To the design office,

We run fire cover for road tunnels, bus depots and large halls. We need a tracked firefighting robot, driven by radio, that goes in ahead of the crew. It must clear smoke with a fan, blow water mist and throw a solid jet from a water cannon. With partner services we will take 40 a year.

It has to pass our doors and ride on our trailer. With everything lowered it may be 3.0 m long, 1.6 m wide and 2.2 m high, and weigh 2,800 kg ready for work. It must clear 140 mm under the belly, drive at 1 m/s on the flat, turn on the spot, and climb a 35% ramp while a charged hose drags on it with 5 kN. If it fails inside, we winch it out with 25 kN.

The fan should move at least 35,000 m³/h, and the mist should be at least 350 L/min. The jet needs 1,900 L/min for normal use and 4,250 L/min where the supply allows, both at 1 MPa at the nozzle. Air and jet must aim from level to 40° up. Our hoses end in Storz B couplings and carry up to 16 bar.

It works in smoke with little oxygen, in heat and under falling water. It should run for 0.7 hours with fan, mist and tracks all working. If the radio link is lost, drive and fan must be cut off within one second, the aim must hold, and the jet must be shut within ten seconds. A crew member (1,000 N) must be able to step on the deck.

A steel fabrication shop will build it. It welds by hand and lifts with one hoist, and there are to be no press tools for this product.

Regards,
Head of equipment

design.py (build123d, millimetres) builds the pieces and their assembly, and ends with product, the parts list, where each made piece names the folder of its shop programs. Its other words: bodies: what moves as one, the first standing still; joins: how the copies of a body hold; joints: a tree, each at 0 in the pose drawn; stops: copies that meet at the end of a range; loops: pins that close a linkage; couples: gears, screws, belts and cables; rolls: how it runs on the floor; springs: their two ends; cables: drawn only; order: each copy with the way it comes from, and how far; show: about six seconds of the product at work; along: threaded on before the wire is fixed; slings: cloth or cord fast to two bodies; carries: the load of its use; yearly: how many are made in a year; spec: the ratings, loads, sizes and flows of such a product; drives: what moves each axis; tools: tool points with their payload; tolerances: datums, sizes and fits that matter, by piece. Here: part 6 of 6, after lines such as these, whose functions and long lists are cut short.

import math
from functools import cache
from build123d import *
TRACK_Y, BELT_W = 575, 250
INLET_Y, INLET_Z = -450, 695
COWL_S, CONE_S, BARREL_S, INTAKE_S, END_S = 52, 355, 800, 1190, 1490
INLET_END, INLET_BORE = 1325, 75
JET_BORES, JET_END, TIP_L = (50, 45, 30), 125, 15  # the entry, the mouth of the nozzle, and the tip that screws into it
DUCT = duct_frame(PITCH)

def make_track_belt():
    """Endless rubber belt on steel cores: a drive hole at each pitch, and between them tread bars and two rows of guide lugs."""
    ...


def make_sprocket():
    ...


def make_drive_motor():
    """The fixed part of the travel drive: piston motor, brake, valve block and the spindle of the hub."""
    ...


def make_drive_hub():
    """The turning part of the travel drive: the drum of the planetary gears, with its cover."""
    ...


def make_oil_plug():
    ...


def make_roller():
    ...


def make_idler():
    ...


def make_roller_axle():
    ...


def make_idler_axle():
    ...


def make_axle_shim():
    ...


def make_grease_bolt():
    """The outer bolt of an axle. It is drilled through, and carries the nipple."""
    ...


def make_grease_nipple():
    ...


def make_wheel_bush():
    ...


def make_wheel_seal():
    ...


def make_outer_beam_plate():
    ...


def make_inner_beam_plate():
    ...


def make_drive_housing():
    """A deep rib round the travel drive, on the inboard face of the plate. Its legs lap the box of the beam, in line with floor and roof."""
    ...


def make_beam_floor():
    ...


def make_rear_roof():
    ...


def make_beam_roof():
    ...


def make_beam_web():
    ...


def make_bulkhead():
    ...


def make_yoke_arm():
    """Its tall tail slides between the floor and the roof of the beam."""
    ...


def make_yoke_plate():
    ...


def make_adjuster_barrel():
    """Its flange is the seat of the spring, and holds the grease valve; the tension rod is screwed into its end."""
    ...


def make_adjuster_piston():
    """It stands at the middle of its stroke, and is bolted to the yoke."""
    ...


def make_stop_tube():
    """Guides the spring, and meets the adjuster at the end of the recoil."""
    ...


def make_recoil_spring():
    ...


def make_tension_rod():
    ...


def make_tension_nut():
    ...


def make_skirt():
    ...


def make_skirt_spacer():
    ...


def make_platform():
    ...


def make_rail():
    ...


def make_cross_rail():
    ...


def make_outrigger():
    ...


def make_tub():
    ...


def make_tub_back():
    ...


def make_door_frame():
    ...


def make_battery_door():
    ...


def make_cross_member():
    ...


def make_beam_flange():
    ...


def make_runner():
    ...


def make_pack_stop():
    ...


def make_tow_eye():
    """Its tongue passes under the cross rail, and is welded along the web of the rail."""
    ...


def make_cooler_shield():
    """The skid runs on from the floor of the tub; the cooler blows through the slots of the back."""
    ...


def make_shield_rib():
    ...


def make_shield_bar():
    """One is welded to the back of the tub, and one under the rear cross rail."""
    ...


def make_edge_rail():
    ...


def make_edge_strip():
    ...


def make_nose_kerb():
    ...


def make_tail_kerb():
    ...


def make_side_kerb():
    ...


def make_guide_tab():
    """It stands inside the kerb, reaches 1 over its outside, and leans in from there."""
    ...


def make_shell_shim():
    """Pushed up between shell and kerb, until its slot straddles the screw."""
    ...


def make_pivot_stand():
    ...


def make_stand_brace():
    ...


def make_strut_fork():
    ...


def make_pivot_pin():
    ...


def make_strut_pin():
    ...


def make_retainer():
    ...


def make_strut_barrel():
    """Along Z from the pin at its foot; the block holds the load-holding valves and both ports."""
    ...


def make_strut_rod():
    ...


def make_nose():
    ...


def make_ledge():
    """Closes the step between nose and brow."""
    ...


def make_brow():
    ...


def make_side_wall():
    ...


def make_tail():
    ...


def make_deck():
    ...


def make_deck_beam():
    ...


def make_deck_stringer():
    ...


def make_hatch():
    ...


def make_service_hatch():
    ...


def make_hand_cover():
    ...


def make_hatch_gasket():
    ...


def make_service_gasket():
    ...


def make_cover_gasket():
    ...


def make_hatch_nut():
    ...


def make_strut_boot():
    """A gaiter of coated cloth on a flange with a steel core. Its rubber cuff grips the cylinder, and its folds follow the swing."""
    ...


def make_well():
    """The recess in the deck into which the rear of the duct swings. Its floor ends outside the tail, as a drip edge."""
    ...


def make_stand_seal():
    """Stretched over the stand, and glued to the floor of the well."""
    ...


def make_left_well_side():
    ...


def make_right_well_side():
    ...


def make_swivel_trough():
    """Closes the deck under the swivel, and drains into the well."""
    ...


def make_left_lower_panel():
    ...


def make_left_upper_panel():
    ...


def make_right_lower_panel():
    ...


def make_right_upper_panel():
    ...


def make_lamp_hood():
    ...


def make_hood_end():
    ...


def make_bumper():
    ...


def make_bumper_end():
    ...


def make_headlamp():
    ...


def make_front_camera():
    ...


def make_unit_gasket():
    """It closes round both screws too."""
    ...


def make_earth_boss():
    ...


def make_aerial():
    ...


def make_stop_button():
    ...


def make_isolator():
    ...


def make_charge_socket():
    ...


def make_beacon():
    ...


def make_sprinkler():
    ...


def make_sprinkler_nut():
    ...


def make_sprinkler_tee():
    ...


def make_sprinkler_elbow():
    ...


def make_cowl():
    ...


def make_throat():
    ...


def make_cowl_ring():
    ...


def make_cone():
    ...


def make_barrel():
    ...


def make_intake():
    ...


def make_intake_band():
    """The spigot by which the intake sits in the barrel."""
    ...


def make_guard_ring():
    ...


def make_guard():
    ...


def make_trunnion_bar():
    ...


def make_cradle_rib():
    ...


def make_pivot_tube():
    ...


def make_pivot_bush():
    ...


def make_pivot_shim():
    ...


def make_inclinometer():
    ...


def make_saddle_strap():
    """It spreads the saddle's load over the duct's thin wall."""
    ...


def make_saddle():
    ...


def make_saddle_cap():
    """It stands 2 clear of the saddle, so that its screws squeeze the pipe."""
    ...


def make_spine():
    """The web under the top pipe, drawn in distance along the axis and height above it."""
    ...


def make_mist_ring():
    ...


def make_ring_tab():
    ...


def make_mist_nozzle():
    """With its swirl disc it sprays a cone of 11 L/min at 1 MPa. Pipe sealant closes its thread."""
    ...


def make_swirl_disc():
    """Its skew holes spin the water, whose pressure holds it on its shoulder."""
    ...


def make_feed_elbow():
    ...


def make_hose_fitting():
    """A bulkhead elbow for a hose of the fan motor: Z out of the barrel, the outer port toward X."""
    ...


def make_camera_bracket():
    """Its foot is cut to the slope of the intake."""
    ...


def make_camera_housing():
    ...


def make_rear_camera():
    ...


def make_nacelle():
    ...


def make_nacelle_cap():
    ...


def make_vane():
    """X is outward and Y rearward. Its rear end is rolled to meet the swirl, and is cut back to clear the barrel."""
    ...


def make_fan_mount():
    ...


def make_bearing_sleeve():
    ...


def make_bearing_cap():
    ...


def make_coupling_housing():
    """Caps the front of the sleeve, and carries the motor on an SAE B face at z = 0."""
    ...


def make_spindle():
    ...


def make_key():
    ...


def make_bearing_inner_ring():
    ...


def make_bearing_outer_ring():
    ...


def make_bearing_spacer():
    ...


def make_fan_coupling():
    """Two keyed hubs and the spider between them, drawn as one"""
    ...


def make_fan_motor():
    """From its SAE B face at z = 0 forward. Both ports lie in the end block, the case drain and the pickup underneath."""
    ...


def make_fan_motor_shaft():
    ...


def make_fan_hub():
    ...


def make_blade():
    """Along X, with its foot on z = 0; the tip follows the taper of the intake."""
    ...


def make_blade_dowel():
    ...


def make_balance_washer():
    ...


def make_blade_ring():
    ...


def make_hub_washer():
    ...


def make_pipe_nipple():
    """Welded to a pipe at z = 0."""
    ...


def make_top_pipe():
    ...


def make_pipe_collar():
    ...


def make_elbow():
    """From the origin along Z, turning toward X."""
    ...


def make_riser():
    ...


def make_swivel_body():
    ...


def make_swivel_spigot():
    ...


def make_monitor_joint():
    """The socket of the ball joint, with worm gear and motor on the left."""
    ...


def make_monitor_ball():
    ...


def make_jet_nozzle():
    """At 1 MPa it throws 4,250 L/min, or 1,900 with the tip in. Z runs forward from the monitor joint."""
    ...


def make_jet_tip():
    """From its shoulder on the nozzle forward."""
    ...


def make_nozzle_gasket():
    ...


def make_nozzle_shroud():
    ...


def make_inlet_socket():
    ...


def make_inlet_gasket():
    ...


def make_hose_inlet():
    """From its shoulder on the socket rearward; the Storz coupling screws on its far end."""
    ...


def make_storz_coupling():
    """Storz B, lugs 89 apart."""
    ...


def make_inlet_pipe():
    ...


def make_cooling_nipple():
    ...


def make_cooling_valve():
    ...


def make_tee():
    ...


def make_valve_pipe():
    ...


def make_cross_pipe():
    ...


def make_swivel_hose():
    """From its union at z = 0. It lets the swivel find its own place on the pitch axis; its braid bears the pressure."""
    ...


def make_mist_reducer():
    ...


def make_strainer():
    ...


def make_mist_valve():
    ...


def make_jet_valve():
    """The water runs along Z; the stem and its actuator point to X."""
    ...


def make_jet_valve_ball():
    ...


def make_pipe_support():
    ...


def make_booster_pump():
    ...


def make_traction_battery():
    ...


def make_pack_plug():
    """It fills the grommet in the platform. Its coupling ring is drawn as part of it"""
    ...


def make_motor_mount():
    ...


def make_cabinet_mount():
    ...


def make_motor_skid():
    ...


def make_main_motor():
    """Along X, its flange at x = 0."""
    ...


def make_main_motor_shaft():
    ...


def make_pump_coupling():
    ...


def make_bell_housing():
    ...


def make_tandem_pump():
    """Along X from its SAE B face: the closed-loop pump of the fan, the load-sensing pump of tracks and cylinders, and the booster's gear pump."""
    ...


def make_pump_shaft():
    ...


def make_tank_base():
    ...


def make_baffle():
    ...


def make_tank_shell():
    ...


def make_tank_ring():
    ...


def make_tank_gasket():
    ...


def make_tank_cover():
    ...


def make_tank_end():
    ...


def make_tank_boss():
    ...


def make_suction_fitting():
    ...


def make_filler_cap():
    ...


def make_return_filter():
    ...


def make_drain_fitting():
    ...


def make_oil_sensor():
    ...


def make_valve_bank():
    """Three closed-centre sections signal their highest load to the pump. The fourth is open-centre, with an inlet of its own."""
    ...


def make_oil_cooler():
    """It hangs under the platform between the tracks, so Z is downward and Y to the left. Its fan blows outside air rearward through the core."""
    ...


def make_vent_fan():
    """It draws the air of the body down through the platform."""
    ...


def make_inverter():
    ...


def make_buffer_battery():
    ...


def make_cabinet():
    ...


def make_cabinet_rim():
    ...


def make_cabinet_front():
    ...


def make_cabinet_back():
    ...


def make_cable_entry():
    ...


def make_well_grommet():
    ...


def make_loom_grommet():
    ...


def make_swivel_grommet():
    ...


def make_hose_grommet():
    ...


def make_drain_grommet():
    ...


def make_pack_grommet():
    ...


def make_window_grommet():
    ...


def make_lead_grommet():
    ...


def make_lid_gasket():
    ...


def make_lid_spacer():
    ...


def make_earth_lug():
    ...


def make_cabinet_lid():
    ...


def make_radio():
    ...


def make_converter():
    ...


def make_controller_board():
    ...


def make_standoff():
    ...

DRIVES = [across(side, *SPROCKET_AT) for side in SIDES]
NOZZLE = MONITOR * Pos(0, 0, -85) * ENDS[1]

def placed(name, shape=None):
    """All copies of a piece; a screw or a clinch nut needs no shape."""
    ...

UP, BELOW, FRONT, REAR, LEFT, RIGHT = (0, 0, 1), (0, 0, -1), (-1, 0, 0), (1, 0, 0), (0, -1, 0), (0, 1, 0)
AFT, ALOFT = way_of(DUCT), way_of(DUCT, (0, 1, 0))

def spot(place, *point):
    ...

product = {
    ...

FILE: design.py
    "carries": [{"on": ["Deck-1"], "newtons": 1000}],
    "tolerances": {"together": [["Fan hub", "Blade"]]},  # the dowel holes are reamed through both, and each blade keeps its place
    "spec": {
        "grams": 2557000,
        "size": [None, 2 * TRACK_Y + BELT_W, None],
        "volts": 320,
        "watts": 55000,
        "run_hours": 0.7,
        "flows": [
            {"of": "water", "bar": 10, "in": [INLET_END + 90, INLET_Y, INLET_Z], "out": list(spot(NOZZLE, 0, 0, JET_END + 10)), "open": {"valve ball": 0}, "shut": {"valve ball": 90}, "bore": JET_BORES[2] - 1},
            {"of": "air", "bar": 0.02, "in": list(spot(DUCT, 0, 230, END_S - 20)), "out": list(spot(DUCT, 0, 0, COWL_S + 10)), "bore": 60},
        ],
        "loads": [
            {"on": "Jet nozzle-1", "newtons": 3200, "way": list(AFT)},  # the reaction of the full jet
            {"on": "Storz coupling-1", "newtons": 5000, "way": list(REAR)},  # the drag of a charged hose
            {"on": "Tow eye-3", "newtons": 25000, "way": list(REAR)},
            {"on": "Drive hub-1", "newtons": 40000, "way": list(FRONT), "at": list(DRIVES[0].position)},  # both runs of the belt, at the end of the recoil
            {"in": "Top pipe-1", "bar": 16},
            {"in": "Mist ring-1", "bar": 16},
            {"joint": "left sprocket", "newton_metres": 2000},
            {"joint": "fan", "newton_metres": 130},
        ],
    },
}

if __name__ == "__main__":
    assembly = Compound(children=[
        *placed("Track belt", make_track_belt()),  # Track belt
        *placed("Outer beam plate", make_outer_beam_plate()),  # Outer beam plate
        *placed("Inner beam plate", make_inner_beam_plate()),  # Inner beam plate
        *placed("Drive housing", make_drive_housing()),  # Drive housing
        *placed("Beam floor", make_beam_floor()),  # Beam floor
        *placed("Beam roof", make_beam_roof()),  # Beam roof

        *placed("Rear roof", make_rear_roof()),  # Rear roof
        *placed("Beam web", make_beam_web()),  # Beam web
        *placed("Bulkhead", make_bulkhead()),  # Bulkhead
        *placed("Roller", make_roller()),  # Roller
        *placed("Roller axle", make_roller_axle()),  # Roller axle
        *placed("Idler", make_idler()),  # Idler
        *placed("Idler axle", make_idler_axle()),  # Idler axle
        *placed("Wheel bush", make_wheel_bush()),  # Wheel bush
        *placed("Wheel seal", make_wheel_seal()),  # Wheel seal
        *placed("Axle shim", make_axle_shim()),  # Axle shim
        *placed("Axle bolt"),  # Axle bolt
        *placed("Grease bolt", make_grease_bolt()),  # Grease bolt
        *placed("Grease nipple", make_grease_nipple()),  # Grease nipple
        *placed("Yoke arm", make_yoke_arm()),  # Yoke arm
        *placed("Yoke plate", make_yoke_plate()),  # Yoke plate
        *placed("Adjuster piston", make_adjuster_piston()),  # Adjuster piston
        *placed("Adjuster barrel", make_adjuster_barrel()),  # Adjuster barrel
        *placed("Adjuster bolt"),  # Adjuster bolt
        *placed("Stop tube", make_stop_tube()),  # Stop tube
        *placed("Recoil spring", make_recoil_spring()),  # Recoil spring
        *placed("Tension rod", make_tension_rod()),  # Tension rod
        *placed("Tension nut", make_tension_nut()),  # Tension nut
        *placed("Drive motor", make_drive_motor()),  # Drive motor
        *placed("Drive hub", make_drive_hub()),  # Drive hub
        *placed("Oil plug", make_oil_plug()),  # Oil plug
        *placed("Drive bolt"),  # Drive bolt
        *placed("Sprocket", make_sprocket()),  # Sprocket
        *placed("Sprocket bolt"),  # Sprocket bolt
        *placed("Beam bolt"),  # Beam bolt
        *placed("Skirt", make_skirt()),  # Skirt
        *placed("Skirt spacer", make_skirt_spacer()),  # Skirt spacer
        *placed("Skirt screw"),  # Skirt screw
        *placed("Tub", make_tub()),  # Tub
        *placed("Tub back", make_tub_back()),  # Tub back
        *placed("Door frame", make_door_frame()),  # Door frame
        *placed("Battery door", make_battery_door()),  # Battery door
        *placed("Door bolt"),  # Door bolt
        *placed("Cross member", make_cross_member()),  # Cross member
        *placed("Beam flange", make_beam_flange()),  # Beam flange
        *placed("Rail", make_rail()),  # Rail
        *placed("Cross rail", make_cross_rail()),  # Cross rail
        *placed("Outrigger", make_outrigger()),  # Outrigger
        *placed("Tow eye", make_tow_eye()),  # Tow eye
        *placed("Runner", make_runner()),  # Runner
        *placed("Pack stop", make_pack_stop()),  # Pack stop
        *placed("Shield bar", make_shield_bar()),  # Shield bar
        *placed("Cooler shield", make_cooler_shield()),  # Cooler shield
        *placed("Shield rib", make_shield_rib()),  # Shield rib
        *placed("Shield bolt"),  # Shield bolt
        *placed("Platform", make_platform()),  # Platform
        *placed("Nose kerb", make_nose_kerb()),  # Nose kerb
        *placed("Tail kerb", make_tail_kerb()),  # Tail kerb
        *placed("Side kerb", make_side_kerb()),  # Side kerb
        *placed("Guide tab", make_guide_tab()),  # Guide tab
        *placed("Edge rail", make_edge_rail()),  # Edge rail
        *placed("Edge strip", make_edge_strip()),  # Edge strip
        *placed("Edge screw"),  # Edge screw
        *placed("Pivot stand", make_pivot_stand()),  # Pivot stand
        *placed("Stand brace", make_stand_brace()),  # Stand brace
        *placed("Strut fork", make_strut_fork()),  # Strut fork
        *placed("Pivot pin", make_pivot_pin()),  # Pivot pin
        *placed("Pivot screw"),  # Pivot screw
        *placed("Strut barrel", make_strut_barrel()),  # Strut barrel
        *placed("Strut rod", make_strut_rod()),  # Strut rod
        *placed("Strut pin", make_strut_pin()),  # Strut pin
        *placed("Retainer", make_retainer()),  # Retainer
        *placed("Retainer screw"),  # Retainer screw
        *placed("Nose", make_nose()),  # Nose
        *placed("Ledge", make_ledge()),  # Ledge
        *placed("Brow", make_brow()),  # Brow
        *placed("Side wall", make_side_wall()),  # Side wall
        *placed("Tail", make_tail()),  # Tail
        *placed("Deck", make_deck()),  # Deck
        *placed("Deck beam", make_deck_beam()),  # Deck beam
        *placed("Deck stringer", make_deck_stringer()),  # Deck stringer
        *placed("Well", make_well()),  # Well
        *placed("Left well side", make_left_well_side()),  # Left well side
        *placed("Right well side", make_right_well_side()),  # Right well side
        *placed("Swivel trough", make_swivel_trough()),  # Swivel trough
        *placed("Stand seal", make_stand_seal()),  # Stand seal
        *placed("Strut boot", make_strut_boot()),  # Strut boot
        *placed("Left lower panel", make_left_lower_panel()),  # Left lower panel
        *placed("Left upper panel", make_left_upper_panel()),  # Left upper panel
        *placed("Right lower panel", make_right_lower_panel()),  # Right lower panel
        *placed("Right upper panel", make_right_upper_panel()),  # Right upper panel
        *placed("Lamp hood", make_lamp_hood()),  # Lamp hood
        *placed("Hood end", make_hood_end()),  # Hood end
        *placed("Bumper", make_bumper()),  # Bumper
        *placed("Bumper end", make_bumper_end()),  # Bumper end
        *placed("Shell screw"),  # Shell screw
        *placed("Shell shim", make_shell_shim()),  # Shell shim
        *placed("Hatch", make_hatch()),  # Hatch
        *placed("Hand cover", make_hand_cover()),  # Hand cover
        *placed("Service hatch", make_service_hatch()),  # Service hatch
        *placed("Hatch gasket", make_hatch_gasket()),  # Hatch gasket
        *placed("Cover gasket", make_cover_gasket()),  # Cover gasket
        *placed("Service gasket", make_service_gasket()),  # Service gasket
        *placed("Hatch screw"),  # Hatch screw
        *placed("Hatch nut", make_hatch_nut()),  # Hatch nut
        *placed("Headlamp", make_headlamp()),  # Headlamp
        *placed("Front camera", make_front_camera()),  # Front camera
        *placed("Aerial", make_aerial()),  # Aerial
        *placed("Stop button", make_stop_button()),  # Stop button
        *placed("Isolator", make_isolator()),  # Isolator
        *placed("Charge socket", make_charge_socket()),  # Charge socket
        *placed("Beacon", make_beacon()),  # Beacon
        *placed("Fitting screw"),  # Fitting screw
        *placed("Unit gasket", make_unit_gasket()),  # Unit gasket
        *placed("Unit screw"),  # Unit screw
        *placed("Earth boss", make_earth_boss()),  # Earth boss
        *placed("Lamp nut"),  # Lamp nut
        *placed("Deck nut"),  # Deck nut
        *placed("Sprinkler", make_sprinkler()),  # Sprinkler
        *placed("Sprinkler nut", make_sprinkler_nut()),  # Sprinkler nut
        *placed("Sprinkler tee", make_sprinkler_tee()),  # Sprinkler tee
        *placed("Sprinkler elbow", make_sprinkler_elbow()),  # Sprinkler elbow
        *placed("Cowl", make_cowl()),  # Cowl
        *placed("Throat", make_throat()),  # Throat
        *placed("Cone", make_cone()),  # Cone
        *placed("Barrel", make_barrel()),  # Barrel
        *placed("Intake", make_intake()),  # Intake
        *placed("Intake band", make_intake_band()),  # Intake band
        *placed("Mist ring", make_mist_ring()),  # Mist ring
        *placed("Feed elbow", make_feed_elbow()),  # Feed elbow
        *placed("Nacelle", make_nacelle()),  # Nacelle
        *placed("Bearing sleeve", make_bearing_sleeve()),  # Bearing sleeve
        *placed("Spindle", make_spindle()),  # Spindle
        *placed("Riser", make_riser()),  # Riser
        *placed("Cowl ring", make_cowl_ring()),  # Cowl ring
        *placed("Band screw"),  # Band screw
        *placed("Guard ring", make_guard_ring()),  # Guard ring
        *placed("Guard", make_guard()),  # Guard
        *placed("Guard screw"),  # Guard screw
        *placed("Trunnion bar", make_trunnion_bar()),  # Trunnion bar
        *placed("Cradle rib", make_cradle_rib()),  # Cradle rib
        *placed("Pivot tube", make_pivot_tube()),  # Pivot tube
        *placed("Pivot bush", make_pivot_bush()),  # Pivot bush
        *placed("Pivot shim", make_pivot_shim()),  # Pivot shim
        *placed("Inclinometer", make_inclinometer()),  # Inclinometer
        *placed("Inclinometer screw"),  # Inclinometer screw
        *placed("Saddle strap", make_saddle_strap()),  # Saddle strap
        *placed("Saddle", make_saddle()),  # Saddle
        *placed("Saddle cap", make_saddle_cap()),  # Saddle cap
        *placed("Saddle screw"),  # Saddle screw
        *placed("Spine", make_spine()),  # Spine
        *placed("Ring tab", make_ring_tab()),  # Ring tab
        *placed("Tab screw"),  # Tab screw
        *placed("Tab nut"),  # Tab nut
        *placed("Mist nozzle", make_mist_nozzle()),  # Mist nozzle
        *placed("Swirl disc", make_swirl_disc()),  # Swirl disc
        *placed("Hose fitting", make_hose_fitting()),  # Hose fitting
        *placed("Camera bracket", make_camera_bracket()),  # Camera bracket
        *placed("Camera housing", make_camera_housing()),  # Camera housing
        *placed("Rear camera", make_rear_camera()),  # Rear camera
        *placed("Camera screw"),  # Camera screw
        *placed("Nacelle cap", make_nacelle_cap()),  # Nacelle cap
        *placed("Nacelle screw"),  # Nacelle screw
        *placed("Nacelle nut"),  # Nacelle nut
        *placed("Vane", make_vane()),  # Vane
        *placed("Fan mount", make_fan_mount()),  # Fan mount
        *placed("Sleeve screw"),  # Sleeve screw
        *placed("Bearing inner ring", make_bearing_inner_ring()),  # Bearing inner ring
        *placed("Bearing outer ring", make_bearing_outer_ring()),  # Bearing outer ring
        *placed("Bearing spacer", make_bearing_spacer()),  # Bearing spacer
        *placed("Bearing cap", make_bearing_cap()),  # Bearing cap
        *placed("Cap screw"),  # Cap screw
        *placed("Coupling housing", make_coupling_housing()),  # Coupling housing
        *placed("Housing screw"),  # Housing screw
        *placed("Fan coupling", make_fan_coupling()),  # Fan coupling
        *placed("Fan motor", make_fan_motor()),  # Fan motor
        *placed("Fan motor shaft", make_fan_motor_shaft()),  # Fan motor shaft
        *placed("Fan motor screw"),  # Fan motor screw
        *placed("Key", make_key()),  # Key
        *placed("Fan hub", make_fan_hub()),  # Fan hub
        *placed("Blade", make_blade()),  # Blade
        *placed("Blade ring", make_blade_ring()),  # Blade ring
        *placed("Blade screw"),  # Blade screw
        *placed("Blade dowel", make_blade_dowel()),  # Blade dowel
        *placed("Balance washer", make_balance_washer()),  # Balance washer
        *placed("Balance screw"),  # Balance screw
        *placed("Hub washer", make_hub_washer()),  # Hub washer
        *placed("Hub screw"),  # Hub screw
        *placed("Storz coupling", make_storz_coupling()),  # Storz coupling
        *placed("Hose inlet", make_hose_inlet()),  # Hose inlet
        *placed("Inlet gasket", make_inlet_gasket()),  # Inlet gasket
        *placed("Inlet socket", make_inlet_socket()),  # Inlet socket
        *placed("Inlet pipe", make_inlet_pipe()),  # Inlet pipe
        *placed("Cooling nipple", make_cooling_nipple()),  # Cooling nipple
        *placed("Cooling valve", make_cooling_valve()),  # Cooling valve
        *placed("Tee", make_tee()),  # Tee
        *placed("Mist reducer", make_mist_reducer()),  # Mist reducer
        *placed("Strainer", make_strainer()),  # Strainer
        *placed("Mist valve", make_mist_valve()),  # Mist valve
        *placed("Booster pump", make_booster_pump()),  # Booster pump
        *placed("Valve pipe", make_valve_pipe()),  # Valve pipe
        *placed("Jet valve", make_jet_valve()),  # Jet valve
        *placed("Jet valve ball", make_jet_valve_ball()),  # Jet valve ball
        *placed("Cross pipe", make_cross_pipe()),  # Cross pipe
        *placed("Swivel hose", make_swivel_hose()),  # Swivel hose
        *placed("Elbow", make_elbow()),  # Elbow
        *placed("Pipe nipple", make_pipe_nipple()),  # Pipe nipple
        *placed("Pipe support", make_pipe_support()),  # Pipe support
        *placed("Swivel body", make_swivel_body()),  # Swivel body
        *placed("Swivel spigot", make_swivel_spigot()),  # Swivel spigot
        *placed("Top pipe", make_top_pipe()),  # Top pipe
        *placed("Pipe collar", make_pipe_collar()),  # Pipe collar
        *placed("Monitor joint", make_monitor_joint()),  # Monitor joint
        *placed("Monitor ball", make_monitor_ball()),  # Monitor ball
        *placed("Nozzle gasket", make_nozzle_gasket()),  # Nozzle gasket
        *placed("Jet nozzle", make_jet_nozzle()),  # Jet nozzle
        *placed("Jet tip", make_jet_tip()),  # Jet tip
        *placed("Nozzle shroud", make_nozzle_shroud()),  # Nozzle shroud
        *placed("Traction battery", make_traction_battery()),  # Traction battery
        *placed("Pack plug", make_pack_plug()),  # Pack plug
        *placed("Battery bolt"),  # Battery bolt
        *placed("Motor mount", make_motor_mount()),  # Motor mount
        *placed("Motor skid", make_motor_skid()),  # Motor skid
        *placed("Skid bolt"),  # Skid bolt
        *placed("Main motor", make_main_motor()),  # Main motor
        *placed("Main motor shaft", make_main_motor_shaft()),  # Main motor shaft
        *placed("Motor bolt"),  # Motor bolt
        *placed("Pump coupling", make_pump_coupling()),  # Pump coupling
        *placed("Bell housing", make_bell_housing()),  # Bell housing
        *placed("Flange bolt"),  # Flange bolt
        *placed("Tandem pump", make_tandem_pump()),  # Tandem pump
        *placed("Pump shaft", make_pump_shaft()),  # Pump shaft
        *placed("Tank base", make_tank_base()),  # Tank base
        *placed("Inverter", make_inverter()),  # Inverter
        *placed("Valve bank", make_valve_bank()),  # Valve bank
        *placed("Oil cooler", make_oil_cooler()),  # Oil cooler
        *placed("Cooler bolt"),  # Cooler bolt
        *placed("Vent fan", make_vent_fan()),  # Vent fan
        *placed("Buffer battery", make_buffer_battery()),  # Buffer battery
        *placed("Tank shell", make_tank_shell()),  # Tank shell
        *placed("Tank end", make_tank_end()),  # Tank end
        *placed("Tank boss", make_tank_boss()),  # Tank boss
        *placed("Baffle", make_baffle()),  # Baffle
        *placed("Tank plug", make_oil_plug()),  # Tank plug
        *placed("Tank ring", make_tank_ring()),  # Tank ring
        *placed("Tank gasket", make_tank_gasket()),  # Tank gasket
        *placed("Tank cover", make_tank_cover()),  # Tank cover
        *placed("Tank screw"),  # Tank screw
        *placed("Suction fitting", make_suction_fitting()),  # Suction fitting
        *placed("Return filter", make_return_filter()),  # Return filter
        *placed("Filler cap", make_filler_cap()),  # Filler cap
        *placed("Drain fitting", make_drain_fitting()),  # Drain fitting
        *placed("Oil sensor", make_oil_sensor()),  # Oil sensor
        *placed("Base bolt"),  # Base bolt
        *placed("Unit bolt"),  # Unit bolt
        *placed("Cabinet mount", make_cabinet_mount()),  # Cabinet mount
        *placed("Cabinet", make_cabinet()),  # Cabinet
        *placed("Cabinet front", make_cabinet_front()),  # Cabinet front
        *placed("Cabinet back", make_cabinet_back()),  # Cabinet back
        *placed("Cabinet rim", make_cabinet_rim()),  # Cabinet rim
        *placed("Cabinet screw"),  # Cabinet screw
        *placed("Cable entry", make_cable_entry()),  # Cable entry
        *placed("Radio", make_radio()),  # Radio
        *placed("Converter", make_converter()),  # Converter
        *placed("Box screw"),  # Box screw
        *placed("Cabinet nut"),  # Cabinet nut
        *placed("Entry nut"),  # Entry nut
        *placed("Earth nut"),  # Earth nut
        *placed("Earth lug", make_earth_lug()),  # Earth lug
        *placed("Earth screw"),  # Earth screw
        *placed("Standoff", make_standoff()),  # Standoff
        *placed("Controller board", make_controller_board()),  # Controller board
        *placed("Board screw"),  # Board screw
        *placed("Well grommet", make_well_grommet()),  # Well grommet
        *placed("Loom grommet", make_loom_grommet()),  # Loom grommet
        *placed("Swivel grommet", make_swivel_grommet()),  # Swivel grommet
        *placed("Hose grommet", make_hose_grommet()),  # Hose grommet
        *placed("Drain grommet", make_drain_grommet()),  # Drain grommet
        *placed("Pack grommet", make_pack_grommet()),  # Pack grommet
        *placed("Window grommet", make_window_grommet()),  # Window grommet
        *placed("Lead grommet", make_lead_grommet()),  # Lead grommet
        *placed("Lid gasket", make_lid_gasket()),  # Lid gasket
        *placed("Lid spacer", make_lid_spacer()),  # Lid spacer
        *placed("Cabinet lid", make_cabinet_lid()),  # Cabinet lid
        *placed("Lid screw"),  # Lid screw
    ])
